Survey firms that map farmland, quarries and power lines need an aircraft that one or two people can carry in a car, put together at the field edge, launch by hand and land on rough grass. We need a twin-motor fixed-wing survey aircraft, flown by an autopilot, that carries a mapping camera over long lines.

The operators fly their own aircraft most working days and repair them in their own workshops. A damaged wing, motor or servo must be replaceable without giving up the rest of the aircraft. Batteries and cameras are changed in the field.

It flies in dry weather, in strong sun and over dusty ground. If it can no longer fly, it must come down slowly on its belly, even after a short circuit in a wing or tail.

The camera is given: body 68 × 114 × 42 mm, with a lens 62 mm across and 50 mm long that looks straight down.

The maker builds light unmanned aircraft. It has machining, sheet work, composite lay-up, printing, routing and laser cutting, and suppliers of castings, extrusions, textiles, electronics, springs and mouldings in foam, rubber and plastics.

| Target | Value |
|---|---|
| Yearly volume | 2,000 |
| Take-off mass | 5.5 kg at most |
| Camera mass | 0.67 kg |
| Cruise | 20 m/s for 1.2 h |
| Supply | 22.2 V, 260 W in cruise |
| Stall speed | 15 m/s at most |
| Manoeuvre load | 3 g |
| Span | 2.2 m at most |
| Longest piece when packed | 1.2 m |
| Rigging, battery and camera changes | no tools |
| Emergency descent | 6.5 m/s at most |

The designer's answer:

**What the flight asks for**

Cruise takes 260 W × 1.2 h = 312 Wh. With a tenth left in reserve, a 22.2 V pack needs 15.6 Ah, so I take a 16 Ah lithium polymer pack. It weighs 2 kg, and the layout starts from it.

My mass estimate is 6.3 kg, or 62 N, and I size the structure for that. At a maximum lift coefficient of 1.2, the 15 m/s stall limit needs 0.37 m² of wing. Hand launching wants a lower speed, so the wing has about 0.49 m² over a 1,960 mm span. It stalls at √(2 × 62 / (1.225 × 0.49 × 1.2)) = 13 m/s.

**Breaking it down for the car**

A one-piece wing exceeds the packing limit. Two panels plug onto a fuselage 1,086 mm long, pitot tube included. The shoulder position leaves the fuselage free below for battery and camera.

Wheels would add mass and drag, and a hand launch does not use them. Two EVA pads take the landing instead.

A tailplane and fin would mean three removable panels. A V-tail needs two, and keeps them clear of the grass. Each panel has about 6.7 dm² and stands up 38°. In pitch, the pair acts like 13.4 × cos²38° = 8.3 dm². The autopilot mixes pitch and yaw.

The motors sit 258 mm from the centreline. The 280 mm propellers then clear the fuselage by at least 258 − 140 − 94 = 24 mm. Further out, one dead motor would turn the aircraft harder.

**Foam that has to be hollow**

Bead foam survives knocks and gives the outside shape straight from the mould. At 2,000 a year it suits moulds better than hand lay-up. The available grade weighs 150 g/l. Two solid wings of about 9 litres would weigh 1.4 kg, so they are hollow, with 3.5 mm skins and 4 mm ribs. A glued cover closes each wing's underside over spars, leads and cells. The fuselage is two shells with 4.3 mm walls, parted on the centre plane. Cells and bays have draft along the mould's opening.

**Carrying 3 g through a plug-in wing**

At 3 g the lift outboard of the root is about 81 N, acting 0.39 m out: 32 N m. The main joiner is a 12 × 9 mm carbon tube with a section modulus of 116 mm³, so it sees 275 MPa. It runs 450 mm to each side. An 8 × 6 mm spar carries on outboard, tied to the joiner's sleeve by two plywood plates 120 mm apart. At the outer plate the moment is 12.3 N m on 34.4 mm³, or 360 MPa, the higher stress of the two. Both figures ignore help from the foam. A second joiner, 140 mm aft, holds the wing's angle.

Seat and rib are ASA cups that meet face to face. ASA stands sunlight, and injection moulding gives the connector openings, sleeve bosses and catch windows in one piece. Each wing's connector has 40 A power contacts against the motor's 30 A, and mates in the same push as the joiners. Separate plugs could be forgotten. Acetal catches hold wings and tails, and are freed by hand.

**Motors that come off from the front**

The 560 rpm/V motor gives 60 / (2π × 560) = 0.017 N m per ampere, so 0.5 N m at 30 A. I estimate 0.35 N m for the propeller at 10,000 rpm. Direct drive is enough, and two ball bearings carry the shaft.

The motor's screws enter from behind. An aluminium cross takes them, and is itself screwed from the front into captive nuts in a 4 mm plywood firewall. Two plywood cheeks lead the thrust to the main sleeve. The speed controller lies behind a slotted grille that also lets the cooling air out.

**Moving the surfaces**

An aileron is 360 mm long with a mean chord of 41 mm. At 20 m/s and a hinge moment coefficient of 0.4 it needs 245 × 0.0148 × 0.041 × 0.4 = 0.06 N m. The servo gives 0.32 N m on an 18 mm arm. The horn's 21 mm makes that 0.37 N m at the hinge. The ruddervators are of similar size and use the same servo. Bent stainless pushrods and screw-on clevises connect them.

**Coming down without flying**

A glide still arrives at 13 m/s or more, so there is a parachute. At 6.5 m/s and a drag coefficient of 1.3 it would need 1.8 m². I take 2.4 m², which gives 5.7 m/s.

Opening at 20 m/s pulls with about 245 × 2.4 × 1.3 = 760 N. Four bridle legs loop round the two centre sleeves, ahead of and behind the centre of mass, so the aircraft hangs level over its pads. A plywood box ties the main sleeve to the battery floor. Each side of the box has only 4 mm of wood over the sleeve. In a single 3 mm sheet that is thin for this pull, so a second sheet doubles it.

An elastic cord pushes pack and door out downward. A servo draws the door's bolt. Spring and friction need about 7 N, and the servo gives 0.29 N m / 0.020 m = 14 N at the arm's tip. It has its own outlet and 1 A fuse, apart from the wing and tail servos.

A short in a motor lead could still pull down the battery or stop the autopilot, and the release with them. So each motor lead has a 40 A fuse on the power board, and the release draws on a 5 F capacitor there, which fills within a minute of plugging in. If the autopilot's signal stays away for half a second in flight, a timer on the board draws the bolt. One second at the servo's stall current takes only 0.8 × 1 / 5 = 0.16 V from the capacitor's 5 V, so the servo keeps nearly all its force. The autopilot arms the timer after launch and disarms it after landing, before anyone unplugs the battery.

**Nose to tail**

The battery lies as far forward as the nose allows, to balance the tail. Behind it come the power board, the spar box and the camera, all under one front hatch. The camera looks through a 66 mm hole. The autopilot has its own hatch at the wing's trailing edge. Fixed leads run in the side cells, clear of battery and camera. Two motors at full power draw 60 A, all that a 60 A plug can carry, and the electronics add nearly 2 A, so the battery has a 90 A plug.

Floors, frames and trays are laser-cut birch plywood with tabs, which needs no tooling and is stiff for its mass. The four latches share one set of moulded parts. Carbon tubes, servos, motors, hinges, connectors and avionics are bought; the power board is made to our own layout.

**Assembly and repair**

Frames, floors and wiring go into one shell, and the other is glued on. Seats and pads follow, then most of the electronics through the hatches. Each wing gets its pod, spars, rib and leads before its cover is glued.

In service, wings and tails are replaced whole. Aileron servos come out under a screwed cover, tail servos under a taped lid.

**Check against the brief**

- Volume: moulds and laser cutting suit 2,000 a year; not costed.
- Take-off mass: missed, about 6.3 kg. A lighter foam is the cure. The bead foam weighs 1.65 kg, so saving 0.8 kg takes a grade of about 75 g/l. Whether skins, ribs and glued joints are still strong enough in it has to be worked out.
- Camera: met. The cradle takes the 0.67 kg body, and the lens has 1 mm all round in the cradle and 2 mm in the hole below.
- Supply voltage: met, the six-cell pack gives 22.2 V.
- Cruise power and time: both just missed by calculation, and to be tested. With a lift-to-drag ratio of 10 and half the power lost in the drive, 62 N × 20 / 10 / 0.5 = 248 W, plus about 20 W for electronics. That is slightly over 260 W. The pack's 355 Wh, less the tenth in reserve, then last 320 / 268 = 1.19 h. The lighter foam must cure this too: 5.5 kg gives 54 × 20 / 10 / 0.5 + 20 = 236 W, and 1.35 h.
- Stall: 13 m/s by calculation, to be tested.
- 3 g: the tubes see up to 360 MPa. Pultruded carbon usually takes 600 MPa or more in compression, which the supplier must confirm for these tubes; the glued joints are to be tested.
- Span: met, 1,960 mm.
- Packed length: met, 1,086 mm.
- No tools: met as long as the propellers stay on the wings. Their self-locking nuts need a bar.
- Descent: 5.7 m/s by calculation, to be tested.
- Short circuit in a wing or tail: met by calculation, to be tested. The servo leads run on a separate rail, each motor lead has its fuse, and the release's capacitor and timer work without battery or autopilot.
- Strong sun and dust: not shown. How hot battery and foam get in the sun, and how much dust enters by the lens hole and the firewalls' air holes, has to be tested.

Weak spots remain. The balance point is estimated at 33 to 34% of the mean chord, just behind the 25 to 33% that I want. The nose has cells for ballast, which adds mass. With the lighter foam the balance must be worked out anew, and brought into that range before release. A hand throw is slower than the stall, so launching needs wind and full thrust. The autopilot is set to start the propellers 0.2 s after the throw's push has ended; at about 8 m/s the aircraft is then 1.6 m from the hand. It starts them only if the aircraft still does more than 5 m/s over the ground, so that a throw broken off in the hand leaves them at rest. If tests then show that it still needs wind, would the buyer accept an elastic launching line? Landing on rough grass is missed: a blade pointing down clears flat ground by only 161 − 140 = 21 mm. Rough grass calls for folding propellers, whose room beside nacelle and wing has to be worked out. The doubled plywood over the main sleeve still needs a pull test. The model that follows has neither the folding propellers nor the lighter foam, and must not be released without them.

design.py (build123d, millimetres) builds the pieces and their assembly, and ends with product, the parts list, where each made piece names the folder of its shop programs. Its other words: bodies: what moves as one, the first standing still; joins: how the copies of a body hold; joints: a tree, each at 0 in the pose drawn; stops: copies that meet at the end of a range; loops: pins that close a linkage; followers: pushed along until they touch; springs: their two ends; cables: drawn only; order: each copy with the way it comes from, and how far; show: about six seconds of the product at work; yearly: how many are made in a year; spec: the ratings, loads, sizes and flows of such a product; drives: what moves each axis; tools: tool points with their payload; balances: it walks, flies, swims or balances. Part 1 of 4:

FILE: design.py
"""Believer: a twin-motor V-tail mapping aircraft of moulded EPO foam.

x runs forward from the end of the tail cone, y to the left, z up from the floor under the belly pads.
Handed pieces are drawn for the left side; the right one is their mirror image.
"""

import math
from functools import cache

from build123d import *


# ---- Common sizes
PLY = 3  # birch plywood
WALL = 1.5  # moulded root fittings
FIT = 0.1  # glue line and sliding play
SEAM = 0.4  # gap round hatches and foam covers
SLOT_PLAY, SLOT_FLARE = 0.4, 1.2  # plywood in the foam's slots, and their lead-in
DRAFT, LEAST_DRAFT = 1, 0.6
FOAM_DRAFT = 1.5
SKIN, SHELL_WALL = 3.5, 4.3
EDGE = 3.4  # trailing edges
PILOT, TAPPING_HOLE, M3_HOLE = 1.7, 2.5, 3.4
SCREW_BOSS = 5

# ---- Fuselage. Rows: x, half width, keel, crown, widest line, fullness above and below
FUSELAGE = [
    (0, 4, 124, 132, 128, 2, 2), (3, 11, 117, 138, 128, 2.2, 2.2), (10, 16, 112, 142, 128, 2.4, 2.3),
    (24, 20, 107, 145, 127, 2.6, 2.4), (67, 26, 97, 150, 126, 2.8, 2.4), (148, 34, 80, 157, 124, 3, 2.4),
    (211, 42, 68, 161, 122, 3, 2.4), (250, 50, 60, 164, 120, 3, 2.4), (314, 62, 46, 168, 117, 3, 2.4),
    (400, 78, 26, 172, 112, 3, 2.4), (470, 87, 12, 174, 109, 3, 2.4), (525, 93, 9, 176, 107, 3, 2.4),
    (605, 96, 12, 178, 105, 3, 2.6), (720, 96, 21, 180, 104, 3, 3.2), (790, 96, 22, 180, 103, 3, 3.5),
    (845, 96, 19, 179, 103, 3, 3.5), (905, 94, 17, 177, 102, 3, 3.5), (960, 89, 19, 173, 101, 3, 3.3),
    (1010, 80, 29, 165, 101, 2.8, 3), (1043, 70, 43, 155, 101, 2.6, 2.7), (1065, 57, 61, 142, 101, 2.4, 2.4),
    (1078, 39, 79, 123, 101, 2.2, 2.2), (1084, 18, 92, 110, 101, 2, 2), (1085, 9, 95, 107, 101, 2, 2),
]
FRONT_PAD = [
    (778, 12, 17, 42, 29, 2, 3), (786, 33, 13, 42, 28, 2, 3.2), (805, 47, 6, 42, 27, 2, 3.5), (840, 54, 0, 42, 26, 2, 3.5),
    (885, 56, 0, 42, 26, 2, 3.5), (930, 56, 4, 42, 27, 2, 3.5), (976, 53, 10, 46, 32, 2, 4),
    (1008, 45, 19, 54, 40, 2, 4.5), (1036, 33, 31, 66, 51, 2, 4.5), (1051, 22, 40, 73, 58, 2, 4), (1057, 10, 46, 76, 62, 2, 3.5),
]
REAR_PAD = [
    (463, 12, 8, 40, 24, 2, 3), (471, 31, 4, 40, 25, 2, 3.2), (490, 43, 0, 40, 26, 2, 3.5), (520, 47, 0, 40, 26, 2, 3.5),
    (552, 47, 0, 40, 26, 2, 3.5), (585, 40, 2, 40, 25, 2, 3.5), (603, 26, 5, 40, 24, 2, 3.2), (610, 10, 7, 40, 24, 2, 3),
]
# Bays: side outline (x, z), and half width along x
FRONT_BAY = ([(600, 35), (854, 35), (861, 44), (1010, 44), (1022, 47.5), (1040.5, 47.5), (1040.5, 70), (1052, 80), (1052, 126), (1030, 141), (900, 150), (600, 150)],
             [(636, 62), (930, 62), (1012, 43), (1040, 38.5), (1055, 38.5)])
PITOT_BAY = ([(1040, 92), (1070, 92), (1070, 110), (1040, 132)], [(1035, 14), (1075, 10)])
CAMERA_BAY = ([(638, 43), (748, 43), (748, 113), (638, 113)], [(630, 71), (750, 71)])
AUTOPILOT_BAY = ([(470, 44), (660, 44), (660, 152), (470, 152)], [(465, 58), (640, 58)])
CHUTE_BAY = ([(305, 56), (440, 26), (440, 134.5), (305, 134.5)], [(300, 30), (445, 43)])
LINER_T, LINER_INSET, PACK_TOP = 0.5, 1.5, 131  # smooth side walls of the parachute bay
EJECTOR, EJECTOR_D, KNOT_D, KEYHOLE = (378, 85), 2, 5, (7, 9)  # x, z of the elastic cord's ends; the hole for its knot, and how far below
CONE_BAY = ([(120, 104), (292, 78), (292, 142), (200, 138), (120, 130)], [(115, 12), (295, 36)])
TAIL_PLUG_BAY = ([(78, 119), (135, 119), (135, 128), (104, 141), (78, 141)], [(75, 19), (140, 19)])
# Pockets in the side walls: outline (x, z), and the y of their floor
BATTERY_POCKET_Y = 76
LEAD_DUCT = ([(742, 88), (790, 88), (790, 112), (742, 112)], 84)  # takes the leads round the spar box and the camera
SIDE_POCKETS = [([(792, 58), (926, 58), (926, 140), (848, 140), (848, 112), (792, 112)], BATTERY_POCKET_Y), LEAD_DUCT,
                ([(932, 60), (992, 64), (992, 130), (932, 138)], 72), ([(474, 67), (644, 56), (644, 97), (474, 97)], 79)]
# Cells between the ribs of a shell, which reach out to its wall: side outlines (x, z)
SHELL_CELLS = [
    [(66, 60), (221, 60), (221, 190), (172, 190), (172, 128), (128, 124), (118, 113), (66, 113)],
    [(225, 40), (283, 40), (283, 76), (301, 80), (301, 146), (290, 156), (290, 190), (225, 190)],
    [(305, 71), (348, 61), (348, 134), (305, 134)], [(352, 60), (395, 50), (395, 134), (352, 134)], [(310, 139), (395, 139), (395, 151), (310, 151)],
    [(399, 49), (438, 43), (438, 190), (414, 190), (414, 151), (399, 151)],
    [(446, 46), (458, 46), (458, 74), (446, 74)], [(446, 89), (464, 89), (464, 33), (482, 33), (482, 153), (446, 151)],
    [(486, 0), (554, 0), (554, 154), (486, 154)], [(558, 0), (631, 0), (631, 154), (558, 154)],
    [(635, 0), (748, 0), (748, 39), (635, 39)], [(752, 0), (858, 0), (858, 39), (752, 39)], [(862, 0), (884, 0), (884, 38), (862, 38)],
    [(926, 0), (952, 0), (952, 38), (926, 38)],
    [(635, 44), (748, 44), (748, 156), (635, 156)], [(752, 44), (778, 44), (778, 149), (752, 149)], [(782, 44), (858, 44), (858, 156), (782, 156)],
    [(862, 44), (938, 44), (938, 150), (880, 156), (862, 156)], [(942, 44), (1008, 44), (1008, 142), (942, 150)],
    [(1012, 52), (1036, 56), (1036, 132), (1012, 139)],  # takes ballast to trim forward
]
# The parachute's bridle is looped round both centre sleeves. It lies on a shelf along each shoulder and in a groove over the back and down
# the left side, under tape that it peels off, and enters the bay past the door
BRIDLE_D, BRIDLE_ROOM, BRIDLE_Y, BRIDLE_X = 1.5, 3.4, 68.5, 442
BRIDLE_SHELF, BRIDLE_FAN = (470, 525, 605, 690), 10  # x of the shelf's corners; how far the notch reaches ahead of the main sleeve
BRIDLE_DIP = [(692, 160.5), (748, 159), (760, 156)]  # x, z: the shelf's last stretch lies below the wing seat's back
BRIDLE_ENTRY = (436, 444, 50, 20, 40)  # x0, x1, half width, z0, z1
RECEIVER_FLOOR, RECEIVER_WAY = 139, (390, 480, 8, 141, 150)  # x0, x1, half width, z0, z1
PEGS = [(625, 23), (40, 127), (233, 153), (885, 31), (1058, 134), (1058, 72)]  # x, z
PEG_D, PEG_H, PEG_BOSS, PEG_SLACK = 10, 5, 20, 1.5  # the first peg sets the shells lengthwise; the others have slack for the foam's shrinkage
STIFFENER, STIFFENER_D = ((70, 10, 120), (468, 60, 120)), 4
VENT, VENT_D, VENT_Y = (502, 119), 10, 91
PITOT_Z, PITOT_D, PITOT_X = 101, 4, (1062, 1086)
LENS_X, LENS_HOLE = 698, 66

# Hatches: half width along x, corner radii, inner face (x, z), tongue's x, its way, its y span
HATCHES = {
    "front": dict(plan=[(635, 64), (860, 64), (1003, 47)], radii=(12, 300, 30), ledge=[(620, 160), (880, 160), (1010, 147)], tongue=(635, -1, 14, 40)),
    "autopilot": dict(plan=[(470, 56), (596, 60)], radii=(12, 16), ledge=[(455, 158), (610, 158)], tongue=(470, -1, 14, 40)),
    "rear": dict(plan=[(305, 28), (400, 34)], radii=(12, 12), ledge=[(295, 154), (415, 156)], tongue=(400, 1, 11, 22)),
    "door": dict(plan=[(300, 34), (450, 48)], radii=(12, 12), ledge=[(285, 72), (455, 32)], tongue=(300, -1, 8, 22)),
}
LEDGE, TONGUE_L, TONGUE_T = 5, 8, 6
DOOR_RELIEF = 3  # over the door's tongues, so that they tip out of their slot as it falls
# Cells in the hatches' inner faces: half width along x
HATCH_CELLS = {"front": [[(642, 57), (748, 57)], [(752, 57), (858, 57)], [(862, 57), (966, 45)]], "autopilot": [[(477, 50), (559, 52)]],
               "rear": [[(341, 24), (393, 27)]], "door": [[(307, 28), (372, 34)], [(376, 34), (439, 40)]]}
LATCH_AT = {"front": (1003, 156, 1), "autopilot": (596, 166, 1), "rear": (305, 156.5, -1), "door": (450, 24, -1)}  # x, z, way of the bolt
BOLT_W, BOLT_T, BOLT_TAIL, BOLT_NOSE, BOLT_RAMP, BOLT_TRAVEL = 10, 4, 16, 4, 2.7, 5
KEEPER_W, LIP_BEVEL = BOLT_W + 1, 2  # the pocket for a bolt's nose, and the lead-in on the lip over it
KNOB_X, KNOB_L, KNOB_H = -8, 7, 13
LATCH_WALL, LATCH_PLAY = 1.5, 0.2
SPRING_D, SPRING_WIRE, SPRING_FITTED, SPRING_FREE, SPRING_COILS = 4, 0.4, 14, 18, 11
LATCH_L = BOLT_TAIL + SPRING_FITTED + LATCH_WALL
LATCH_HALF_W = BOLT_W / 2 + LATCH_PLAY + LATCH_WALL
LATCH_HALF_T = BOLT_T / 2 + LATCH_PLAY + LATCH_WALL

# ---- Plywood frames and what they carry
FLOOR_Z, FLOOR_TOP = 43, 46
FLOOR_PLAN = [(748, 66), (930, 66), (1008, 48)]
CAMERA_PLATE = (636, 746, 66)  # x0, x1, half width
FRAME_X, FRAME_HALF, FRAME_TOP, FRAME_WINDOW = (752, 775), 65, 159, (48, 128)
FRAME_TENON, WEB_TENONS, WEB_TOP = (52, 61), (68, 132), 161
DOUBLER_FOOT = 134  # a second plate on each web, round the main sleeve, where the parachute pulls
TENON_L, MORTISE = 16, PLY + 0.15
# Lightening holes and ways for leads: size, pitch
FLOOR_WINDOW, FLOOR_WINDOW_X, FLOOR_WINDOW_PITCH, BOARD_WINDOW = (36, 20), 932, (46, 28), (82, 62)
FRAME_SLOT, WEB_SLOT, WEB_SLOT_Z, WEB_SLOT_PITCH = (36, 6), (22, 10), 94, 28
CAMERA_WINDOW = (54, 14)
TRAY_SLOT, TRAY_SLOT_X, TRAY_SLOT_PITCH, TRAY_WINDOW = (60, 26), 552, (68, 76), (34, 38)
CHEEK_SLOT, CHEEK_SLOT_AT = (32, 12), (610, 120)
TRAY, TRAY_Z = (478, 634, 62), 104  # x0, x1, half width
CHEEK_X, CHEEK_Y, CHEEK_TOP, CHEEK_TENONS = (566, 634), 55, 149, (580, 618)
BATTERY, BATTERY_X = (173, 74, 71), 952  # as far forward as it goes; it slides back to its stop to trim
BATTERY_PAD, BATTERY_PAD_X = (132, 70, 3), 936
BATTERY_Z = FLOOR_TOP + BATTERY_PAD[2]
STRAP_X, STRAP_W, STRAP_T = (908, 970), 20, 1.5
STRAP_SLOT, STRAP_Y, TROUGH_DEPTH = 4, 38.5, 12  # a trough under the floor leads a strap's end from slot to slot
STOP_X, STOP, STOP_TENONS = 855.5, (84, 20), (-32, 0, 32)  # between the battery and the power board
BOARD, BOARD_X, BOARD_HOLES, STANDOFF_H = (76, 90, 1.6), 814, (66, 80), 10
BOARD_Z, BOARD_CORNER = FLOOR_TOP + STANDOFF_H, 3
CAMERA_BODY, CAMERA_Z, LENS_D, LENS_L = (68, 114, 42), 82, 62, 50
CRADLE, CRADLE_GRIP, CRADLE_CELL, CRADLE_CELL_Y = (80, 126, 58), 0.5, (62, 20), 47
CAMERA_STRAP_Y, CAMERA_STRAP_W = 45, 16
AUTOPILOT, AUTOPILOT_X, DAMPER, DAMPER_PITCH = (82, 50, 16), 536, (18, 14, 4), (56, 30)
PUCK_D, PUCK_H, PUCK_X = 54, 15, 548
AUTOPILOT_Z = TRAY_Z + PLY + DAMPER[2]
# Small units, taped down: size and place
RADIO, RADIO_AT = (57, 30, 13), (880, BATTERY_POCKET_Y, 90)
AIRSPEED, AIRSPEED_AT = (24, 16, 10), (895, -BATTERY_POCKET_Y, 125)
RC_RECEIVER, RC_RECEIVER_AT = (24, 46, 13), (608, 0, TRAY_Z + PLY)
GNSS_RECEIVER, GNSS_RECEIVER_AT = (54, 42, 11), (364, 0, RECEIVER_FLOOR)
# Plugs on the power board: x, y, and the way from the minus pole to the plus pole
BOARD_PLUGS = {"battery": (30, 0, 90), "left": (24, 27, 180), "right": (24, -27, 180),
               "camera": (-33, 23, 90), "servos": (-33, 0, 90), "release": (-33, -10, 90), "autopilot": (-33, -23, 90)}
XT60, XT60_PITCH, XT60_HOLE, XT60_MATED = (15.5, 8.1, 16), 7.2, 4.5, 24  # XT60: body, pitch and holes of its poles, height of a mated pair
XT90, XT90_PITCH, XT90_HOLE, XT90_MATED = (21, 10.5, 18), 10.9, 5.5, 27  # the same for the battery's XT90
MOTOR_FUSE, MOTOR_FUSES_AT = (22, 8, 20), [(-4, 27), (-4, -27)]  # on the power board: size, x and y
CAPACITOR, CAPACITOR_X = (31, 21, 11), -6  # keeps the parachute release alive
SERVO_SOCKET, SERVO_PLUG, SERVO_PLUG_OUT = (10, 4, 17), (7.8, 2.6, 14), 4  # three-pole servo connector, 2.54 pitch
PHASE_SOCKET, BULLET_PITCH, BULLET = (16, 5.5, 15), 5.3, (3.5, 5, 8)  # 3.5 mm bullets: pin, sleeve, length of each
ANTENNA_X, ANTENNA_PLATE_Z, ANTENNA_PLATE, ANTENNA_TOP, ANTENNA_D = 1020, 146, (22, 30), 360, 13
SMA_D, SMA_HOLE, SMA_NUT = 6.35, 6.5, 2  # SMA, 1/4-36 thread
STUB_X, STUB_Z, STUB_D, STUB_H, STUB_STEM = 621, 176, 26, 46, 8

# ---- Wing. Rows: y, leading edge, trailing edge, thickness, curl of the tip
ROOT_Y, RIB_Y, SEAT_FLARE_Y, SEAT_Y, RIB_END = 106, 125, 94, 72, 608
WING_Z, DIHEDRAL, NOSE_HEIGHT = 127, 1.8, 0.24
WING = [
    (ROOT_Y + 0.3, 837, 541, 36, 0), (260, 837, 549, 35, 0), (500, 828.5, 570, 31, 0), (760, 819, 593, 27, 0),
    (830, 810, 599.5, 25, 0), (890, 792, 605, 22, 2), (932, 766, 608, 17, 7), (957, 737, 608, 13, 11),
    (972, 695, 608, 9, 15), (978, 655, 609, 6, 17), (980, 635, 612, 4.5, 18),
]
MOTOR_Y, MOTOR_Z = 258, 161
NACELLE = [
    (676, 14, 137, 156, 140, 2.4, 2.6), (698, 27, 132.5, 166, 140, 2.4, 4), (720, 35, 124.5, 174, 139, 2.5, 4.5),
    (765, 43, 117.5, 187, 139, 2.6, 4.5), (820, 45, 115.5, 198, 141, 2.6, 4.5), (850, 42, 117, 200, 144, 2.6, 4.5),
    (872, 38, 120, 198, 149, 2.6, 3.6), (885, 35, 125, 195, 152, 2.6, 3), (892, 31, 130, 192, 154, 2.6, 2.8),
]
MAIN_SPAR, MAIN_JOINER, MAIN_SLEEVE, MAIN_SLEEVE_END = (765, 150), (12, 9, 900), 14, 450  # x, z; outside, bore, length
REAR_SPAR, REAR_JOINER, REAR_SLEEVE, REAR_SLEEVE_END = (625, 139.5), (8, 6, 420), 10, 210
END_PLAY, CRUSH_RIB = 0.3, (3.2, 2.5)  # a rib (wide, deep) in each joiner's blind end gives under 10 N, so that the wings always reach their seats
BRIDLE_POINTS = ((MAIN_SPAR, MAIN_SLEEVE), (REAR_SPAR, REAR_SLEEVE))
SLEEVE_STOP = 2  # lip of the root fittings, at which the sleeves end
OUTER_SPAR_X, OUTER_SPAR_Y, OUTER_SPAR_D = 751, (280, 820), 8
SPLICE_Y, SPLICE_R = (290, 410), (9.5, 7.5)  # two plywood plates tie the outer spar to the main sleeve
# The spar cover closes spars, leads and cells; it takes in most of the underside
COVER_ROWS = [(120, 578, 772, 816), (260, 584, 773, 817), (448, 598, 772, 812), (456, 629, 772, 812), (760, 643, 769, 803), (846, 648, 761, 791),
              (900, 648, 747, 774)]  # y, rear edge, kink, front edge
COVER_NOSE, COVER_LAND, COVER_CURL = 6.6, 5, 3
# Cells between the wing's ribs: y0, y1, x0, x1 (None follows the cover's edge)
WING_CELLS = [
    (130, 214, None, 616), (141, 214, 634, 754), (218, 298, None, 726), (218, 240, 730, 754), (276, 298, 730, 743), (302, 372, None, 743), (376, 442, None, 743),
    (430, 454, 640, 699), (458, 532, None, 684), (536, 636, None, 743), (640, 740, None, 743), (744, 841, None, 743), (845, 895, None, None),
    (130, 240, 776, None), (276, 364, 776, None), (368, 455, 776, None), (459, 556, 759, None), (560, 655, 759, None), (659, 755, 759, None), (759, 841, 759, None),
]
WIRE_WAY, WIRE_WAY_H = [(708, 120), (744, 120), (744, 270), (742, 278), (742, 452), (724, 478), (704, 478), (704, 438), (734, 424), (734, 167), (708, 148)], 12.5
# Inside of the root fittings, and their catches
ROOT_KEYS, KEY_DEPTH, WEB_T = [(680, 697), (783, 810)], 13, 1.4
WING_WELL, WING_PLUG, WING_CATCH_X, WING_CATCH_SCREW = (654, 744), (722, 145), 666, 134
WELL_DEPTH, SCREW_BOSS_H = 4.1, 7  # two wells leave 6.6 between the flanges of a mated D-sub pair
CATCH_W, CATCH_T, CATCH_FOOT, CATCH_BARB, CATCH_BUTTON = 10, 1.3, 1.6, 1.4, 10
WING_CATCH_W, WING_CATCH_T, WING_CATCH_FOOT, WING_CATCH_BARB, WING_CATCH_PITCH, WING_CATCH_HEEL = 18, 1.6, 2, 2.1, 10, 6
WING_CATCH_HOOK = 15  # barb and rim lean back by this angle, so that a pull on the wing draws the catch in
WING_CATCH_Z = WING_Z + WALL + 0.3
# D-sub shells, sizes A and E: flange length, screw pitch, shell length
WING_DSUB, TAIL_DSUB, DSUB_FLANGE, DSUB_SHELL, DSUB_BACK = (39.1, 33.3, 24.6), (30.8, 25, 16.3), (12.5, 0.8), 7.8, 8
DSUB_FRONT, DSUB_HOLE = 6.1, 3.05
DSUB_REAR, DSUB_CUTOUT = (3, 10.7), (4.2, 11.4)  # IEC 60807 rear shell and panel cut-out: longer than the shell by, and high

# ---- Motor pod
MOUTH_D, FIREWALL_X, FIREWALL_T = 52, 867, 4
CROSS_T, CROSS_R, CROSS_HUB, CROSS_ARM = 3, 20.5, 22, 9.5
# Plywood box that ties the firewall to the main sleeve
POD_Y, POD_TENON, POD_WINDOW, POD_WINDOW_X = 11, 12, 14, 853
TEE_NUT_FLANGE, TEE_NUT_T, TEE_NUT_H, TEE_NUT_BARREL = 9, 0.7, 4.5, 4  # M3, captive so that a motor comes off from the front
AIR_HOLES, AIR_HOLE, SHAFT_HOLES = (19, 27), 8, (10, 8)
POD_CHEEK = [(750, 139.6), (FIREWALL_X, 139.6), (FIREWALL_X, 180), (848, 180), (774, 162), (750, 162)]
ESC_BAY = [(730, 105), (830, 105), (830, 190), (772, 180), (746, 172), (730, 164)]
ESC, ESC_X, ESC_Z = (54, 25, 11), 810, 153.5
AIR_WAY = (733, 830, 23)  # from the grille to the controller: x0, x1, half width
GRILLE_LINE, GRILLE_HALF, GRILLE_T = [(712, 126.6), (765, 117.3), (820, 115.3), (852, 117)], 27, WALL
GRILLE_SLOTS, GRILLE_SLOT, GRILLE_PITCH = (749, 780, 811), (24, 3.5), 8.5
ANCHORS, ANCHOR = [(721, 128), (841, 120)], (12, 40)  # x, z of the underside
MOTOR_D, MOTOR_H, MOTOR_BASE, STATOR, SHAFT_D, STUD = 35, 31, (32, 4), (28, 14), 5, 16
MOTOR_HOLES = (19, 25)
MOTOR_BEARING, BEARING_TUBE, MAGNETS = (11, 5), 13, 14  # 685 ball bearings
BEARING_Z = (0.5, MOTOR_H - 3 - MOTOR_BEARING[1])
STATOR_Z = (MOTOR_BASE[1] + MOTOR_H - 2.6) / 2
MOTOR_X = FIREWALL_X + FIREWALL_T + CROSS_T
PROP_PITCH, PROP_HUB, PROP_ANGLE = 178, (18, 9), 40  # 11 x 7 inch
BLADE = [(6, 12, 6.5), (20, 16, 4.5), (40, 24, 3.4), (62, 27, 2.8), (90, 23, 2.1), (115, 17, 1.5), (132, 10, 1.1), (140, 3, 0.8)]  # radius, chord, thickness

# ---- Tail, in its own frame: x along the root, y outward. Rows: y, leading edge, trailing edge, thickness
TAIL_ROOT, TAIL_DIHEDRAL, TAIL_TOE = (40, 28.7, 144.3), 38, 7
TAIL = [(0.5, 168, -59, 24), (136, 133.5, -65.5, 20.5), (273, 95, -72, 16.5), (313, 81, -74, 14.5), (341, 54, -75.5, 11.5),
        (357, 12, -76, 8), (366, -25, -76, 5.5), (370, -52, -74, 4)]
TAIL_RIB_Y, TAIL_FLARE_Y, TAIL_SEAT_Y, TAIL_RIB_END = 12, -10, -20, -3
TAIL_PINS, TAIL_PIN_OUT = [(124, 6, 110), (18, 4, 85)], 19  # x, diameter, length: the front one laps the spar by 75
TAIL_PIN_SLACK = 0.8  # the seat's rear hole is a slot, so that the pins' pitch may stray
TAIL_SPAR, TAIL_SPAR_D = ((114, 14, 0), (46, 311, 0)), 5
# Covers in the underside for spar and servo, and the cells under the first: plans (x, y)
TAIL_COVER = [(122, 5), (101, 97), (124, 100), (81, 272), (60, 276), (51, 316), (39, 314), (46, 282), (-21, 272), (0, 83), (92, 83), (110, 5)]
TAIL_CELLS = [[(4, 88), (90, 88), (70, 176), (-6, 176)], [(-6, 180), (69, 180), (49, 267), (-16, 267)], [(98, 108), (118, 108), (78, 267), (62, 267)]]
TAIL_SERVO_COVER = [(37, 5), (72, 5), (72, 29), (92, 32), (88, 78), (34, 75)]
TAIL_WELL, TAIL_PLUG_X, TAIL_CATCH_X, TAIL_CATCH_Z = (34, 96), 52, 88, 10.3
TAIL_GUARD = (30, 10)  # the round cheeks on the tail rib that guard the catch buttons: long, high

# ---- Control surfaces, in the hinge's frame: y along the hinge, x forward, the horn on -z at y = 0
AILERON_HINGE, AILERON_SWEEP, AILERON_HINGE_Z, AILERON_SPAN = (618.5, 521), 2.7, 5.5, (-55, 305)
RUDDER_HINGE, RUDDER_SWEEP, RUDDER_SPAN = (-8.5, 25), 6.8, (-303, 40)
AILERON_HINGES, RUDDER_HINGES = (-35, 70, 180, 285), (-18, -105, -195, -283)
AILERON_RANGE, RUDDER_RANGE = [-28, 22], [-28, 20]
HINGE_GAP, HINGE_D, HINGE_LEG, END_GAP, BEVEL = 0.6, 3, 11, 1.2, 31
ROD_D = 2
AILERON_ROD, RUDDER_ROD = ((-17, 14, -4.3), (-17, 294, -4.3)), ((-17, -14, 3.7), (-17, -294, 1.5))  # stiffeners
HORN_PLATE, HORN_T, HORN_HOLE, HORN_TANG = (15, 16, 1.5), 2, (13.5, -16), (8, 10.2)
BACKING, HORN_STACK, HORN_WEDGE = (15, 10, 1.5), 9, 12
AILERON_HORN, RUDDER_HORN = (-13.5, -5, 0), (-13.5, -4.4, 6)  # x, z, tilt
AILERON_SERVO, RUDDER_SERVO, DOOR_SERVO = (103, 2.5), (85, 0), (452.2, 53)  # x, z of the output
SERVO, SERVO_AXIS, SERVO_UP, SERVO_EARS, SERVO_COLLAR, SPLINE = (28.5, 13, 24), 7.5, 6, (40, 2.5), (11, 3.5), (5, 3.5)
SERVO_MID, SERVO_Y = SERVO_AXIS - SERVO[0] / 2, -18
ARM_R, ARM_T, ARM_HUB, ARM_TOP = 18, 2, 8, 14.5
KEEPER_Y = SERVO_Y + ARM_TOP - ARM_T - FIT
PUSHROD_BEND, PUSHROD_LEG, PUSHROD_THREAD, CLEVIS_FORK, CLEVIS_L, CLEVIS_W = 3, 9, 12, 11, 21, 6.2
SERVO_BOX, SERVO_BOX_X, SERVO_BOX_H, SERVO_BOX_SCREWS, COVER_T = (56, 48), 18, 14.5, (45, 36), 1.5
DOOR_RANGE = [0, 15.5]


# ---- Frames
def twin(place):
    """The mirror place on the right side, for a piece that is symmetric about its own XZ plane."""
    plane = Plane(place)
    return Location(Plane(*((v.X, -v.Y, v.Z) for v in (plane.origin, plane.x_dir, plane.z_dir))))


def both(*places):
    return [p for place in places for p in (place, twin(place))]


def at(place, x=0, y=0, z=0):
    return tuple((place * Pos(x, y, z)).position)


def toward(place, x=0, y=0, z=0):
    return tuple(Vector(at(place, x, y, z)) - place.position)


def upright(y):
    """The plane of side outlines (x, z) at y; its normal points to the right."""
    return Plane.XZ.offset(-y)


def underside(y):
    """Height of the wing's flat underside."""
    return WING_Z + (y - ROOT_Y) * math.tan(math.radians(DIHEDRAL))


HERE = Location()
WING_PLANE = Pos(0, ROOT_Y, WING_Z) * Rot(X=DIHEDRAL)
TAIL_FRAME = Pos(*TAIL_ROOT) * Rot(X=TAIL_DIHEDRAL) * Rot(Z=TAIL_TOE)
AILERON_FRAME = Pos(*AILERON_HINGE, underside(AILERON_HINGE[1])) * Rot(X=DIHEDRAL) * Rot(Z=-AILERON_SWEEP) * Pos(Z=AILERON_HINGE_Z)
RUDDER_FRAME = Pos(*RUDDER_HINGE) * Rot(Z=RUDDER_SWEEP) * Rot(X=180)  # in the tail's frame
SERVO_BOX_FRAME = AILERON_FRAME * Pos(AILERON_SERVO[0] + SERVO_MID, 0, -AILERON_HINGE_Z) * Rot(Z=-90)
POD_FRAME = Location(Plane.YZ) * Pos(MOTOR_Y, MOTOR_Z)
DOOR_SERVO_FRAME = Location(Plane((DOOR_SERVO[0], ARM_TOP - ARM_T / 2, DOOR_SERVO[1]), (0, 0, -1), (0, -1, 0)))
LATCH_FRAME = {name: Pos(x - way * SEAM * (name != "door"), 0, z) * Rot(Z=90 - 90 * way) for name, (x, z, way) in LATCH_AT.items()}


def horn_frame(horn):
    return Pos(horn[0], 0, horn[1]) * Rot(Y=horn[2])


def backing_frame(horn):
    return horn_frame(horn) * Pos(Z=HORN_STACK) * Rot(Y=-HORN_WEDGE)


def servo_frame(servo):
    return Pos(servo[0], SERVO_Y, servo[1]) * Rot(X=-90)


def linkage(horn, servo):
    """The pushrod's frame, at the horn's hole and aimed at the servo arm's hole, and the distance between the two."""
    start = Vector(at(horn_frame(horn), HORN_HOLE[0], 0, HORN_HOLE[1]))
    reach = Vector(servo[0], 0, servo[1] - ARM_R) - start
    return Location(Plane(start, reach, reach.cross(Vector(0, 1, 0)))), reach.length


def along(a, b):
    """A frame at a whose z points to b."""
    return Location(Plane(a, z_dir=Vector(b) - Vector(a)))


def outer_spar_rise(y):
    """The outer spar follows the dihedral, and passes the level of the main sleeve midway between the splice plates."""
    return underside(y) - underside(sum(SPLICE_Y) / 2)


OUTER_SPAR = [(OUTER_SPAR_X, y, MAIN_SPAR[1] + outer_spar_rise(y)) for y in OUTER_SPAR_Y]
SPLICE_PITCH = math.hypot(MAIN_SPAR[0] - OUTER_SPAR_X, outer_spar_rise(SPLICE_Y[0]))
SPLICES = [Location(Plane((MAIN_SPAR[0], y, MAIN_SPAR[1]), (OUTER_SPAR_X - MAIN_SPAR[0], 0, outer_spar_rise(y)), (0, 1, 0))) for y in SPLICE_Y]
(BAY_X0, BAY_Y0), (BAY_X1, BAY_Y1) = CHUTE_BAY[1]
LINER_FRAME = Pos(BAY_X0, BAY_Y0) * Rot(Z=math.degrees(math.atan2(BAY_Y1 - BAY_Y0, BAY_X1 - BAY_X0))) * Pos(-BAY_X0) * Location(upright(0))


# ---- Plain solids
UP = (Align.CENTER, Align.CENTER, Align.MIN)
DOWN = (Align.CENTER, Align.CENTER, Align.MAX)


def block(x0, x1, y0, y1, z0, z1):
    return Solid.make_box(abs(x1 - x0), abs(y1 - y0), abs(z1 - z0), Plane((min(x0, x1), min(y0, y1), min(z0, z1))))


def rod(a, b, d):
    return Solid.make_cylinder(d / 2, math.dist(a, b), Plane(along(a, b)))


def prism(points, plane, depth, radius=0, draft=0):
    """An outline on a plane, with rounded corners, extruded along its normal."""
    with BuildPart() as solid:
        with BuildSketch(plane) as outline:
            add(polygon(points))
            if radius:
                fillet(outline.vertices(), radius)
        extrude(amount=abs(depth), dir=plane.z_dir * math.copysign(1, depth), taper=draft)
    return solid.part


def slab(points, y0, y1, radius=0):
    """A side outline (x, z) from y0 to y1."""
    return prism(points, upright(y0), y0 - y1, radius)


def profile(points, x0, x1):
    """A cross outline (y, z) from x0 to x1."""
    return prism(points, Plane.YZ.offset(x0), x1 - x0)


def polygon(points):
    return Face(Wire.make_polygon(points if sum(a[0] * b[1] - b[0] * a[1] for a, b in zip(points, [*points[1:], points[0]])) > 0 else points[::-1]))


def symmetric(plan):
    return [*plan, *((x, -y) for x, y in reversed(plan))]


def groove(a, b, d, down):
    """A round-bottomed channel for a tube from a to b, open along the vector down."""
    plane = Plane(a, Vector(down).cross(Vector(b) - Vector(a)), Vector(b) - Vector(a))
    with BuildPart() as channel:
        with BuildSketch(plane):
            Circle(d / 2)
            Rectangle(d, Vector(down).length, align=(Align.CENTER, Align.MIN))
        extrude(amount=math.dist(a, b))
    return channel.part


def drilled(place, d, depth):
    """A drilled hole along the frame's x, with its 118 degree point."""
    with BuildPart() as hole:
        with BuildSketch():
            Polygon((-1, 0), (depth + 0.3 * d, 0), (depth, d / 2), (-1, d / 2), align=None)
        revolve(axis=Axis.X)
    return place * hole.part


def mirrored(left):
    with BuildPart() as right:
        add(left)
        mirror(about=Plane.XZ, mode=Mode.REPLACE)
    return right.part


# ---- Sculpted skins
def eased(rows, count, sizes):
    """Rows at even steps, on curves that pass through the given ones and never overshoot them."""
    steps = [math.hypot(b[0] - a[0], max(abs(v - u) for u, v in zip(a[1:1 + sizes], b[1:1 + sizes]))) for a, b in zip(rows, rows[1:])]
    rates = [[(v - u) / h for u, v in zip(a, b)] for a, b, h in zip(rows, rows[1:], steps)]
    slopes = [rates[0], *([2 * p * q / (p + q) if p * q > 0 else 0 for p, q in zip(a, b)] for a, b in zip(rates, rates[1:])), rates[-1]]
    out = []
    for i in range(count):
        s, k = i * sum(steps) / (count - 1), 0
        while k < len(steps) - 1 and s > steps[k]:
            s, k = s - steps[k], k + 1
        t, h = s / steps[k], steps[k]
        out.append([(1 + 2 * t) * (1 - t) ** 2 * a + t * (1 - t) ** 2 * h * p + t * t * (3 - 2 * t) * b + t * t * (t - 1) * h * q
                    for a, b, p, q in zip(rows[k], rows[k + 1], slopes[k], slopes[k + 1])])
    return out


def flank(x, half, keel, crown, mid, above, below, side):
    """One side of a full oval across x, from crown to keel."""
    points = []
    for k in range(13):
        s, c = math.sin(k * math.pi / 12), math.cos(k * math.pi / 12)
        high, power = (crown - mid, above) if c > 0 else (mid - keel, below)
        r = (abs(s) ** power + abs(c) ** power) ** (-1 / power)
        points.append(Vector(x, side * half * r * s if 0 < k < 12 else 0, mid + high * r * c))
    pace = half * math.pi / 12
    return Edge.make_spline(points, [Vector(0, way * side * pace, -0.01 * pace) for way in (1, -1)], parameters=list(range(13)), scale=False)


def hull(rows, count, half=False, wall=0):
    """A smooth body along x; half gives only its left side, wall the room inside it."""
    sections = []
    for x, wide, keel, crown, *form in eased(rows, count, 3):
        if wide > 3 * wall:
            row = (x, wide - wall, keel + wall, crown - wall, *form)
            left = flank(*row, 1)
            sections.append(Wire([left, Edge.make_line(left @ 1, left @ 0) if half else flank(*row, -1)]))
    return Solid.make_loft(sections)


def foil(y, lead, trail, nose, upper, lower, end=None):
    """A wing section at y. upper, lower: heights at the crest and at the trailing edge; end cuts it short."""
    def point(f, crest, tail):
        u = (f - 0.3) / 0.7
        z = nose + (crest - nose) * math.sqrt(1 - (1 - f / 0.3) ** 2) if u < 0 else tail + (crest - tail) * (1 - 1.55 * u * u + 0.55 * u ** 3)
        return Vector(lead + (trail - lead) * f, y, z)

    last = 1 if end is None else (lead - end) / (lead - trail)
    shares = [last * (1 - math.cos(k * math.pi / 22)) for k in range(12)]
    points = [*(point(f, *upper) for f in shares[::-1]), *(point(f, *lower) for f in shares[1:])]
    return Wire([Edge.make_spline(points, parameters=list(range(len(points)))), Edge.make_line(points[-1], points[0])])


@cache
def fuselage_skin(half=False, wall=0):
    return hull(FUSELAGE, 56, half, wall)


def fuselage_row(x):
    """Half width, keel, crown, widest line and fullness at x."""
    rows = eased(FUSELAGE, 56, 3)
    a, b = next(pair for pair in zip(rows, rows[1:]) if x <= pair[1][0])
    return [u + (v - u) * (x - a[0]) / (b[0] - a[0]) for u, v in zip(a[1:], b[1:])]


def shelf_height(x):
    """The floor of the bridle's shelf on the shoulder."""
    half, _, crown, mid, above, _ = fuselage_row(x)
    return mid + (crown - mid) * (1 - (BRIDLE_Y / half) ** above) ** (1 / above) - BRIDLE_ROOM


def girth(x, depth):
    """The left flank at x, from crown to keel, at a depth under the skin."""
    half, keel, crown, *form = fuselage_row(x)
    return flank(x, half - depth, keel + depth, crown - depth, *form, 1)


def wing_rows():
    """Sections of the wing: y, leading and trailing edge, underside, nose and crest."""
    return [(y, lead, trail, low := underside(y) + curl, low + NOSE_HEIGHT * t + curl / 20, low + t) for y, lead, trail, t, curl in eased(WING, 40, 2)]


@cache
def wing_panel():
    return Solid.make_loft([foil(y, lead, trail, nose, (top, low + EDGE), (low, low)) for y, lead, trail, low, nose, top in wing_rows()])


@cache
def wing_skin():
    with BuildPart() as skin:
        add(wing_panel())
        add(Pos(Y=MOTOR_Y) * hull(NACELLE, 22))
    return skin.part


@cache
def tail_skin():
    return Solid.make_loft([foil(y, lead, trail, 0, (t / 2, EDGE / 2), (-t / 2, -EDGE / 2)) for y, lead, trail, t in eased(TAIL, 28, 2)])


# ---- Root fittings: hollow aerofoil cups that meet face to face
def spread(y, face):
    """How far a fitting's skirt has leant out at y."""
    return abs(y - face) * math.tan(math.radians(DRAFT))


def wing_seat_outline(y, inset=0):
    flare, out = min((ROOT_Y - y) / (ROOT_Y - SEAT_FLARE_Y), 1), spread(y, ROOT_Y) - inset
    low = WING_Z - 0.5 - 6.5 * flare - out
    return foil(y, 838 + 8 * flare + 1.5 * out, 540 - 6 * flare - out, 135.6, (163.5 + flare / 2 + out, 134 + flare + out), (low, low))


def wing_rib_outline(y, inset=0):
    out = spread(y, ROOT_Y) - inset
    return foil(y, 837.3 + 1.5 * out, 541, 135.8, (163.5 + out, 131 + out), (WING_Z - out, WING_Z - out), RIB_END - out)


def tail_fitting_outline(y, inset=0):
    flare, out = min(max(y / TAIL_FLARE_Y, 0), 1), spread(y, 0) - inset
    crest, tail = 12.2 + flare + out, 2 + flare + out
    return foil(y, 168.3 + 9 * flare + 2 * out, -59, 0, (crest, tail), (-crest, -tail), TAIL_RIB_END - out)


def dsub_screws(x, z, shell):
    return [(x + k * shell[1] / 2, z) for k in (-1, 1)]


def rim_bevel():
    """Where the wing catch hooks behind the rib's rim."""
    inside, lean = WING_Z - spread(RIB_Y, ROOT_Y) + WALL, math.tan(math.radians(WING_CATCH_HOOK))
    face, half = [(RIB_Y - FIT + rise * lean, inside + rise) for rise in (1, -WALL - 1)], WING_CATCH_W / 2 + 1
    return profile([*face, *((RIB_Y + 1, z) for _, z in reversed(face))], WING_CATCH_X - half, WING_CATCH_X + half)


def guard_plan(grow=0):
    long, high = TAIL_GUARD
    radius = (long ** 2 / 4 + high ** 2) / (2 * high)
    return Pos(TAIL_CATCH_X, TAIL_RIB_Y + high - radius) * rod((0, 0, -60), (0, 0, 60), 2 * (radius + grow))


def past_tail_rim():
    """All that lies outboard of the tail rib's rim and its guards."""
    half = CATCH_W / 2 + 0.5
    with BuildPart() as room:
        add(block(-60, 230, TAIL_RIB_Y, 80, -50, 50))
        add(guard_plan(), mode=Mode.SUBTRACT)
        add(prism([(TAIL_CATCH_X + k * (half + out), y) for k, out, y in ((1, 0, TAIL_RIB_Y), (1, 1, 32), (-1, 1, 32), (-1, 0, TAIL_RIB_Y))], Plane.XY.offset(-50), 100))
    return room.part


WING_CATCH_HOLES = [(k * WING_CATCH_PITCH / 2, 0) for k in (-1, 1)]
# outline, stations from face to rim, well, connector, tubes (x, z, bore, hole in the face, boss length), webs, catch screws, catch windows (x, width, z0, z1)
FITTINGS = {
    "wing seat": dict(outline=wing_seat_outline, stations=(ROOT_Y, SEAT_FLARE_Y, SEAT_Y), well=WING_WELL, plug=(*WING_PLUG, WING_DSUB),
                      tubes=[(*MAIN_SPAR, MAIN_SLEEVE, MAIN_JOINER[0] + 0.2, 14), (*REAR_SPAR, REAR_SLEEVE, REAR_JOINER[0] + 0.2, 14)],
                      webs=[(MAIN_SPAR[0], 11), (REAR_SPAR[0], 11), (805, 11), (585, 11)], screws=[(WING_CATCH_X + x, WING_CATCH_SCREW) for x, _ in WING_CATCH_HOLES], windows=[]),
    "wing rib": dict(outline=wing_rib_outline, stations=(ROOT_Y, RIB_Y), well=WING_WELL, plug=(*WING_PLUG, WING_DSUB),
                     tubes=[(*MAIN_SPAR, MAIN_SLEEVE, MAIN_JOINER[0] + 0.2, 18), (*REAR_SPAR, REAR_SLEEVE, REAR_JOINER[0] + 0.2, 18)],
                     webs=[(MAIN_SPAR[0], 17), (REAR_SPAR[0], 17), *((x + k * (WEB_T / 2 + FIT), 15) for key in ROOT_KEYS for x, k in zip(key, (-1, 1)))],
                     screws=[], windows=[(WING_CATCH_X, WING_CATCH_W, WING_CATCH_Z - 0.2, WING_CATCH_Z + 5)]),
    "tail seat": dict(outline=tail_fitting_outline, stations=(0, TAIL_FLARE_Y, TAIL_SEAT_Y), well=TAIL_WELL, plug=(TAIL_PLUG_X, 0, TAIL_DSUB),
                      tubes=[(x, 0, d, None, 18) for x, d, _ in TAIL_PINS], webs=[(x, 9) for x, *_ in TAIL_PINS], screws=[(TAIL_CATCH_X, 0)], windows=[]),
    "tail rib": dict(outline=tail_fitting_outline, stations=(0, TAIL_RIB_Y + TAIL_GUARD[1]), well=TAIL_WELL, plug=(TAIL_PLUG_X, 0, TAIL_DSUB),
                     tubes=[(x, 0, d, None, 11.5) for x, d, _ in TAIL_PINS], webs=[(x, 10) for x, *_ in TAIL_PINS], screws=[],
                     windows=[(TAIL_CATCH_X, CATCH_W, -TAIL_CATCH_Z - 0.15, TAIL_CATCH_Z + 0.15)]),
}


def cup(outline, stations, inset=0):
    return Solid.make_loft([outline(y, inset) for y in stations], ruled=True)


def cored(start, way, d, depth):
    """A moulded hole along y, which widens from d with its draft."""
    return Solid.make_cone(d / 2, d / 2 + depth * math.tan(math.radians(LEAST_DRAFT)), depth, Plane(start, z_dir=(0, way, 0)))


@cache
def root_fitting(name):
    fitting = FITTINGS[name]
    outline, (face, *deeper), (x0, x1), (plug_x, plug_z, shell) = (fitting[k] for k in ("outline", "stations", "well", "plug"))
    way = math.copysign(1, deeper[-1] - face)
    plane = upright(face)
    screws = [*dsub_screws(plug_x, plug_z, shell), *fitting["screws"]]
    with BuildPart() as room:
        add(cup(outline, (face + way * WALL, *deeper[:-1], deeper[-1] + way), WALL))
        with BuildSketch(plane):  # back of the well
            with Locations(((x0 + x1) / 2, plug_z)):
                Rectangle(x1 - x0 + 2 * WALL, 80)
        extrude(amount=-way * (WELL_DEPTH + WALL), taper=DRAFT, mode=Mode.SUBTRACT)
        for x, z, d, length in [*((x, z, d + 2 * WALL + 0.4, h) for x, z, d, _, h in fitting["tubes"]), *((x, z, SCREW_BOSS, WELL_DEPTH + SCREW_BOSS_H) for x, z in screws)]:
            with BuildSketch(plane):  # bosses
                with Locations((x, z)):
                    Circle(d / 2)
            extrude(amount=-way * length, taper=LEAST_DRAFT, mode=Mode.SUBTRACT)
        for x, depth in fitting["webs"]:
            with BuildSketch(plane):
                with Locations((x, plug_z)):
                    Rectangle(WEB_T, 80)
            extrude(amount=-way * depth, taper=LEAST_DRAFT, mode=Mode.SUBTRACT)
    with BuildPart() as well:  # takes the connector's flange and the catch's foot
        add(Solid.make_loft([outline(face, WALL), Pos(Y=way * WELL_DEPTH) * outline(face, WALL + 0.15)], ruled=True))
        with BuildSketch(plane):
            with Locations(((x0 + x1) / 2, plug_z)):
                Rectangle(x1 - x0, 80)
        extrude(amount=-way * WELL_DEPTH, taper=DRAFT, mode=Mode.INTERSECT)
    with BuildPart() as part:
        add(cup(outline, fitting["stations"]))
        add([room.part, well.part], mode=Mode.SUBTRACT)
        floor = upright(face + way * WELL_DEPTH)
        with BuildSketch(floor):
            with Locations((plug_x, plug_z)):
                RectangleRounded(shell[2] + DSUB_CUTOUT[0], DSUB_CUTOUT[1], 2)
        extrude(amount=-way * (SCREW_BOSS_H + 1), taper=-LEAST_DRAFT, mode=Mode.SUBTRACT)
        for x, width, z0, z1 in fitting["windows"]:
            with BuildSketch(floor):
                with Locations((x, (z0 + z1) / 2)):
                    Rectangle(width + 0.6, z1 - z0)
            extrude(amount=-way * WALL, mode=Mode.SUBTRACT)
        add([cored((x, face + way * WELL_DEPTH, z), way, PILOT - FIT, SCREW_BOSS_H) for x, z in screws], mode=Mode.SUBTRACT)
        for x, z, d, hole, length in fitting["tubes"]:
            slack = TAIL_PIN_SLACK * (name == "tail seat" and x == TAIL_PINS[1][0])
            if slack:
                with BuildSketch(plane):
                    with Locations((x, z)):
                        SlotOverall(d + FIT + slack, d + FIT)
                extrude(amount=-way * length, taper=-LEAST_DRAFT, mode=Mode.SUBTRACT)
            else:
                add(cored((x, face + way * SLEEVE_STOP * bool(hole), z), way, d + FIT, length), mode=Mode.SUBTRACT)
            with Locations(Location(plane) * Pos(x, z) * Rot(X=90 - 90 * way)):  # lead-in for the joiner or pin
                CounterSinkHole((hole or d + FIT - slack) / 2, (hole or d + slack) / 2 + 0.5, SLEEVE_STOP, 90)
        if name == "wing rib":
            add(rim_bevel(), mode=Mode.SUBTRACT)
        if name == "tail rib":
            add(past_tail_rim(), mode=Mode.SUBTRACT)
    return part.part


def make_left_wing_seat():
    return root_fitting("wing seat")


def make_right_wing_seat():
    return mirrored(root_fitting("wing seat"))


def make_left_wing_rib():
    return root_fitting("wing rib")


def make_right_wing_rib():
    return mirrored(root_fitting("wing rib"))


def make_tail_seat():
    return root_fitting("tail seat")


def make_tail_rib():
    return root_fitting("tail rib")


def make_wing_catch():
    """A foot on z = 0 with one spring arm along z. Its button hooks behind the rib's rim, flush with the rib's underside."""
    reach = WING_CATCH_SCREW - WING_CATCH_Z
    inner, tip = reach - WING_CATCH_T, WELL_DEPTH + RIB_Y - ROOT_Y
    root = tip + WING_CATCH_BARB * math.tan(math.radians(WING_CATCH_HOOK))
    outline = [(reach, 0), (reach, root), (reach + WING_CATCH_BARB, tip), (reach + WING_CATCH_BARB, root + 2), (reach - 0.3, root + CATCH_BUTTON),
               (inner, root + CATCH_BUTTON - 0.4), (inner + WING_CATCH_BARB, root + 2.4), (inner, root + 1.6),
               (inner, WING_CATCH_FOOT + 0.8), (inner - 0.8, WING_CATCH_FOOT), (-WING_CATCH_HEEL, WING_CATCH_FOOT), (-WING_CATCH_HEEL, 0)]
    with BuildPart() as catch:
        with BuildSketch(Plane.YZ):
            add(polygon([(-y, z) for y, z in outline]))
        extrude(amount=WING_CATCH_W / 2, both=True, taper=LEAST_DRAFT)
        with Locations(*WING_CATCH_HOLES):
            Hole(TAPPING_HOLE / 2)
    return catch.part


def make_tail_catch():
    """A foot on z = 0 with two spring arms along z, whose buttons hook over the rib's rim and are pinched to free it."""
    reach, barb = TAIL_CATCH_Z, WELL_DEPTH + TAIL_RIB_Y + 0.15
    inner = reach - CATCH_T
    arm = [(reach, 0), (reach, barb), (reach + CATCH_BARB, barb), (reach + CATCH_BARB, barb + CATCH_BUTTON / 2), (reach - 0.3, barb + CATCH_BUTTON),
           (inner, barb + CATCH_BUTTON), (inner, CATCH_FOOT + 0.8), (inner - 0.8, CATCH_FOOT)]
    with BuildPart() as catch:
        with BuildSketch(Plane.YZ):
            add(polygon([*((-y, z) for y, z in arm), *arm[::-1]]))
        extrude(amount=CATCH_W / 2, both=True, taper=LEAST_DRAFT)
        Hole(TAPPING_HOLE / 2)
    return catch.part


# ---- Fuselage shells, hatches and pads
def bay(side_outline, plan):
    """A room that is drawn from the centre plane, with draft and round corners."""
    with BuildPart() as room:
        add(prism(side_outline, Plane.XZ.offset(1), -90, 5, FOAM_DRAFT))
        add(prism(symmetric(plan), Plane.XY, 200), mode=Mode.INTERSECT)
    return room.part


def ledge_height(name, x):
    line = HATCHES[name]["ledge"]
    (x0, z0), (x1, z1) = next(pair for pair in zip(line, line[1:]) if x <= pair[1][0])
    return z0 + (z1 - z0) * (x - x0) / (x1 - x0)


def hatch_column(name, inset, z0=-10, z1=200):
    """A hatch's plan, inset from its seam and extruded upright."""
    hatch = HATCHES[name]
    with BuildPart() as column:
        with BuildSketch(Plane.XY.offset(z0)) as plan:
            with BuildLine():
                Polyline(*symmetric(hatch["plan"]), close=True)
            make_face()
            for corner, radius in zip(hatch["plan"], hatch["radii"]):
                fillet([v for v in plan.vertices() if math.dist(corner, (v.X, abs(v.Y))) < 1e-6], radius)
            if inset:
                offset(amount=-inset)
        extrude(amount=z1 - z0, dir=(0, 0, 1))
    return column.part


def outside_ledge(name):
    line, far = HATCHES[name]["ledge"], -20 if name == "door" else 210
    return slab([*line, (line[-1][0], far), (line[0][0], far)], -80, 80)


def tongues(name, play=0):
    """The two tongues that hold one end of a hatch under the shell's lip; with play, their slot."""
    x, way, y0, y1 = HATCHES[name]["tongue"]
    roof = DOOR_RELIEF if name == "door" and play else 0
    out, root, tip = -1 if name == "door" else 1, x - (3 + 2 * roof) * way, x + way * (TONGUE_L + 3 * play)
    z0, z1 = ledge_height(name, root), ledge_height(name, tip)
    outline = [(root, z0 + roof), (tip, z1 + roof), (tip, z1 + out * (TONGUE_T - 1.5 + play)), (root, z0 + out * (TONGUE_T + play))]
    return [slab(outline, -y1 - play, y1 + play)] if play else [slab(outline, y0, y1), slab(outline, -y1, -y0)]


def latch_pockets(name):
    """Room for a latch and the slot for its knob. In a hatch the room is open underneath."""
    frame, half = LATCH_FRAME[name], LATCH_HALF_W + FIT
    return [frame * block(-LATCH_L - FIT, 1, -half, half, -LATCH_HALF_T if name == "door" else -20, LATCH_HALF_T),
            frame * knob_slot(0, KNOB_H + 4 * (name != "door"), 0.4)]


def knob_slot(z0, z1, play):
    with BuildPart() as slot:
        with BuildSketch(Plane.XY.offset(z0)):
            with Locations((KNOB_X - BOLT_TRAVEL / 2 - play / 2, 0)):
                RectangleRounded(KNOB_L + BOLT_TRAVEL + play, BOLT_W + play, 2.5)
        extrude(amount=z1 - z0)
    return slot.part

def keeper_pocket(name):
    """Where a bolt's nose lies."""
    half, top = KEEPER_W / 2, BOLT_T / 2 + FIT
    return LATCH_FRAME[name] * block(-1, BOLT_NOSE + 1, -half, half, -20 if name == "door" else -top - 0.5, top)


def lip_bevel(name):
    """The lead-in on the shell's lip, which takes a bolt's ramp as the hatch shuts."""
    x, z, _ = LATCH_AT[name]
    foot, over = fuselage_row(x)[2] - z - LIP_BEVEL, 2 * LIP_BEVEL
    return LATCH_FRAME[name] * slab([(SEAM - 1, foot - 1), (SEAM + over, foot + over), (SEAM - 1, foot + over)], -KEEPER_W / 2, KEEPER_W / 2)


def servo_pocket(front, ears_front):
    """Room for a servo's ears, case and lead in its own frame: along its output as far as front, and open toward -y."""
    half, ears, case = SERVO[1] / 2 + FIT, SERVO_EARS[0] / 2 + FIT, SERVO[0] / 2 + FIT
    bottom, mouth = SERVO_UP - SERVO[2] - FIT, -SERVO[1] - 2
    return [block(SERVO_MID - ears, SERVO_MID + ears, mouth, half, 0, ears_front), block(SERVO_MID - case, SERVO_MID + case, mouth, half, bottom, front),
            block(SERVO_MID - ears - 4, SERVO_MID, mouth, 2, bottom, front)]


def flared_slot(x0, x1, mouth, edge, z):
    """The slot for a plate that lies on z, with a lead-in where it enters the foam at y = mouth."""
    low, high = z, z + PLY + SLOT_PLAY
    return profile([(-1, low - SLOT_FLARE), (mouth, low - SLOT_FLARE), (mouth + 2, low), (edge + SLOT_PLAY, low), (edge + SLOT_PLAY, high), (mouth + 2, high),
                    (mouth, high + SLOT_FLARE), (-1, high + SLOT_FLARE)], x0 - SLOT_PLAY, x1 + SLOT_PLAY)


def plywood_slots():
    """The battery floor also lies on the foam over the front pad, which leads it in at the centre plane."""
    mouth, (x0, x1) = FRONT_BAY[1][0][1], (FRAME_X[0] - SLOT_PLAY, FRAME_X[1] + PLY + SLOT_PLAY)
    floor = [(FLOOR_PLAN[0][0], FLOOR_PLAN[0][1] + SLOT_PLAY), *((x + SLOT_PLAY, y + SLOT_PLAY) for x, y in FLOOR_PLAN[1:])]
    frame = [(x0 - SLOT_FLARE, -1), (x0 - SLOT_FLARE, mouth), (x0, mouth + 2), (x0, FRAME_HALF + FIT), (x1, FRAME_HALF + FIT), (x1, mouth + 2), (x1 + SLOT_FLARE, mouth), (x1 + SLOT_FLARE, -1)]
    return [prism(symmetric(floor), Plane.XY.offset(FLOOR_Z), PLY + SLOT_PLAY), flared_slot(CAMERA_PLATE[0], STOP_X - 8, mouth, CAMERA_PLATE[2], FLOOR_Z),
            profile([(-1, FLOOR_Z - 1.5 * SLOT_FLARE), (5, FLOOR_Z + SLOT_FLARE / 2), (-1, FLOOR_Z + SLOT_FLARE / 2)], STOP_X - 8, FLOOR_PLAN[-1][0] + SLOT_PLAY),
            prism(frame, Plane.XY.offset(FLOOR_TOP - 1), WEB_TOP + SLOT_PLAY - FLOOR_TOP + 1),
            flared_slot(TRAY[0], TRAY[1] + 3, AUTOPILOT_BAY[1][0][1], TRAY[2], TRAY_Z),
            flared_slot(ANTENNA_X - ANTENNA_PLATE[0] / 2, ANTENNA_X + ANTENNA_PLATE[0] / 2, 0.5, ANTENNA_PLATE[1] / 2, ANTENNA_PLATE_Z)]


def strap_trough(x):
    with BuildPart() as trough:
        with BuildSketch(Plane.YZ.offset(x)):
            with Locations((0, FLOOR_Z + 1)):
                Ellipse(STRAP_Y + STRAP_SLOT / 2 + 1, TROUGH_DEPTH + 1)
        extrude(amount=STRAP_W / 2 + 2, both=True)
    return trough.part


@cache
def fuselage_rooms():
    """All that the core of a shell's mould forms."""
    rooms = [bay(*b) for b in (FRONT_BAY, PITOT_BAY, CAMERA_BAY, AUTOPILOT_BAY, CHUTE_BAY, CONE_BAY, TAIL_PLUG_BAY)]
    rooms += [prism(outline, upright(40), 40 - y, 6, FOAM_DRAFT) for outline, y in SIDE_POCKETS]
    for name in HATCHES:
        rooms += [hatch_column(name, 0) & outside_ledge(name), *tongues(name, 0.3)]
    rooms += [hatch_column("front", LEDGE, 130), hatch_column("autopilot", LEDGE, 140), hatch_column("rear", LEDGE, RECEIVER_FLOOR)]
    rooms += [room(name) for name in ("front", "autopilot", "rear") for room in (keeper_pocket, lip_bevel)]
    rooms.append(LATCH_FRAME["rear"] * block(-LATCH_L, SEAM, -LATCH_HALF_W - 1, LATCH_HALF_W + 1, -LATCH_HALF_T - 0.6, 0))  # the rear latch reaches below the ledge
    rooms += [*latch_pockets("door"), block(DOOR_SERVO[0] - 14, 475, -1, 6, LATCH_AT["door"][1] + LATCH_HALF_T + 4.5, DOOR_SERVO[1] + 12)]
    rooms += [*plywood_slots(), *(strap_trough(x) for x in STRAP_X)]
    # ways for tubes, leads and aerials
    a, b = (Vector(p) for p in STIFFENER)
    past = (b - a).normalized()
    rooms.append(groove(tuple(a - past), tuple(b + past * 8), STIFFENER_D + FIT, (0, -70, 0)))
    rooms.append(block(*RECEIVER_WAY[:2], -1, *RECEIVER_WAY[2:]))
    rooms += [rod((x, -1, z), (x, SEAT_Y + 1, z), d + 4 * BRIDLE_D) for (x, z), d in BRIDLE_POINTS]
    rooms.append(slab([(WING_PLUG[0] + i * 14, WING_PLUG[1] + z) for i, z in ((-1, -18), (1, -18), (1, 8), (-1, 8))], -1, SEAT_Y + 1, 4))
    rooms.append(rod((VENT[0], -1, VENT[1]), (VENT[0], 100, VENT[1]), VENT_D + FIT))
    rooms.append(rod((PITOT_X[0], 0, PITOT_Z), (PITOT_X[1] + 5, 0, PITOT_Z), PITOT_D + FIT))
    rooms.append(rod((LENS_X, 0, 0), (LENS_X, 0, FLOOR_TOP), LENS_HOLE))
    rooms.append(rod((ANTENNA_X, 0, 115), (ANTENNA_X, 0, 190), ANTENNA_D + 0.4))
    rooms += [rod((STUB_X, 0, 148), (STUB_X, 0, 190), STUB_STEM + FIT), rod((STUB_X, 0, STUB_Z), (STUB_X, 0, 190), STUB_D + FIT)]
    return rooms[0].fuse(*rooms[1:])


@cache
def shell_cells():
    """Bosses stay for the pegs, the arming switch and the taped units, and beds for the wing and tail seats."""
    bosses = [*((x, z, PEG_BOSS) for x, z in (*PEGS, VENT, AIRSPEED_AT[::2])), (*RADIO_AT[::2], RADIO[1])]
    with BuildPart() as cells:
        add([prism(outline, Plane.XZ.offset(14), -112, 3, DRAFT) for outline in SHELL_CELLS])
        add([rod((x, -15, z), (x, 100, z), d) for x, z, d in bosses], mode=Mode.SUBTRACT)
        add(Solid.extrude(Face(wing_seat_outline(SEAT_Y - SHELL_WALL, -SHELL_WALL)), (0, 40, 0)), mode=Mode.SUBTRACT)
        add(block(REAR_SPAR[0] - 12, REAR_SPAR[0] + 12, BRIDLE_Y - SHELL_WALL, 80, REAR_SPAR[1], 170), mode=Mode.SUBTRACT)  # backs the bridle's notch
        add(TAIL_FRAME * Solid.extrude(Face(tail_fitting_outline(TAIL_SEAT_Y - SHELL_WALL, -SHELL_WALL)), (0, 45, 0)), mode=Mode.SUBTRACT)
        add(Pos(Y=-FIT) * fuselage_skin(True, SHELL_WALL), mode=Mode.INTERSECT)
    return cells.part


@cache
def fuselage_recesses():
    """Beds of the wing and tail seats."""
    return [Solid.extrude(Face(wing_seat_outline(SEAT_Y, -FIT)), (0, 40, 0)),
            TAIL_FRAME * Solid.extrude(Face(tail_fitting_outline(TAIL_SEAT_Y, -FIT)), (0, 45, 0))]
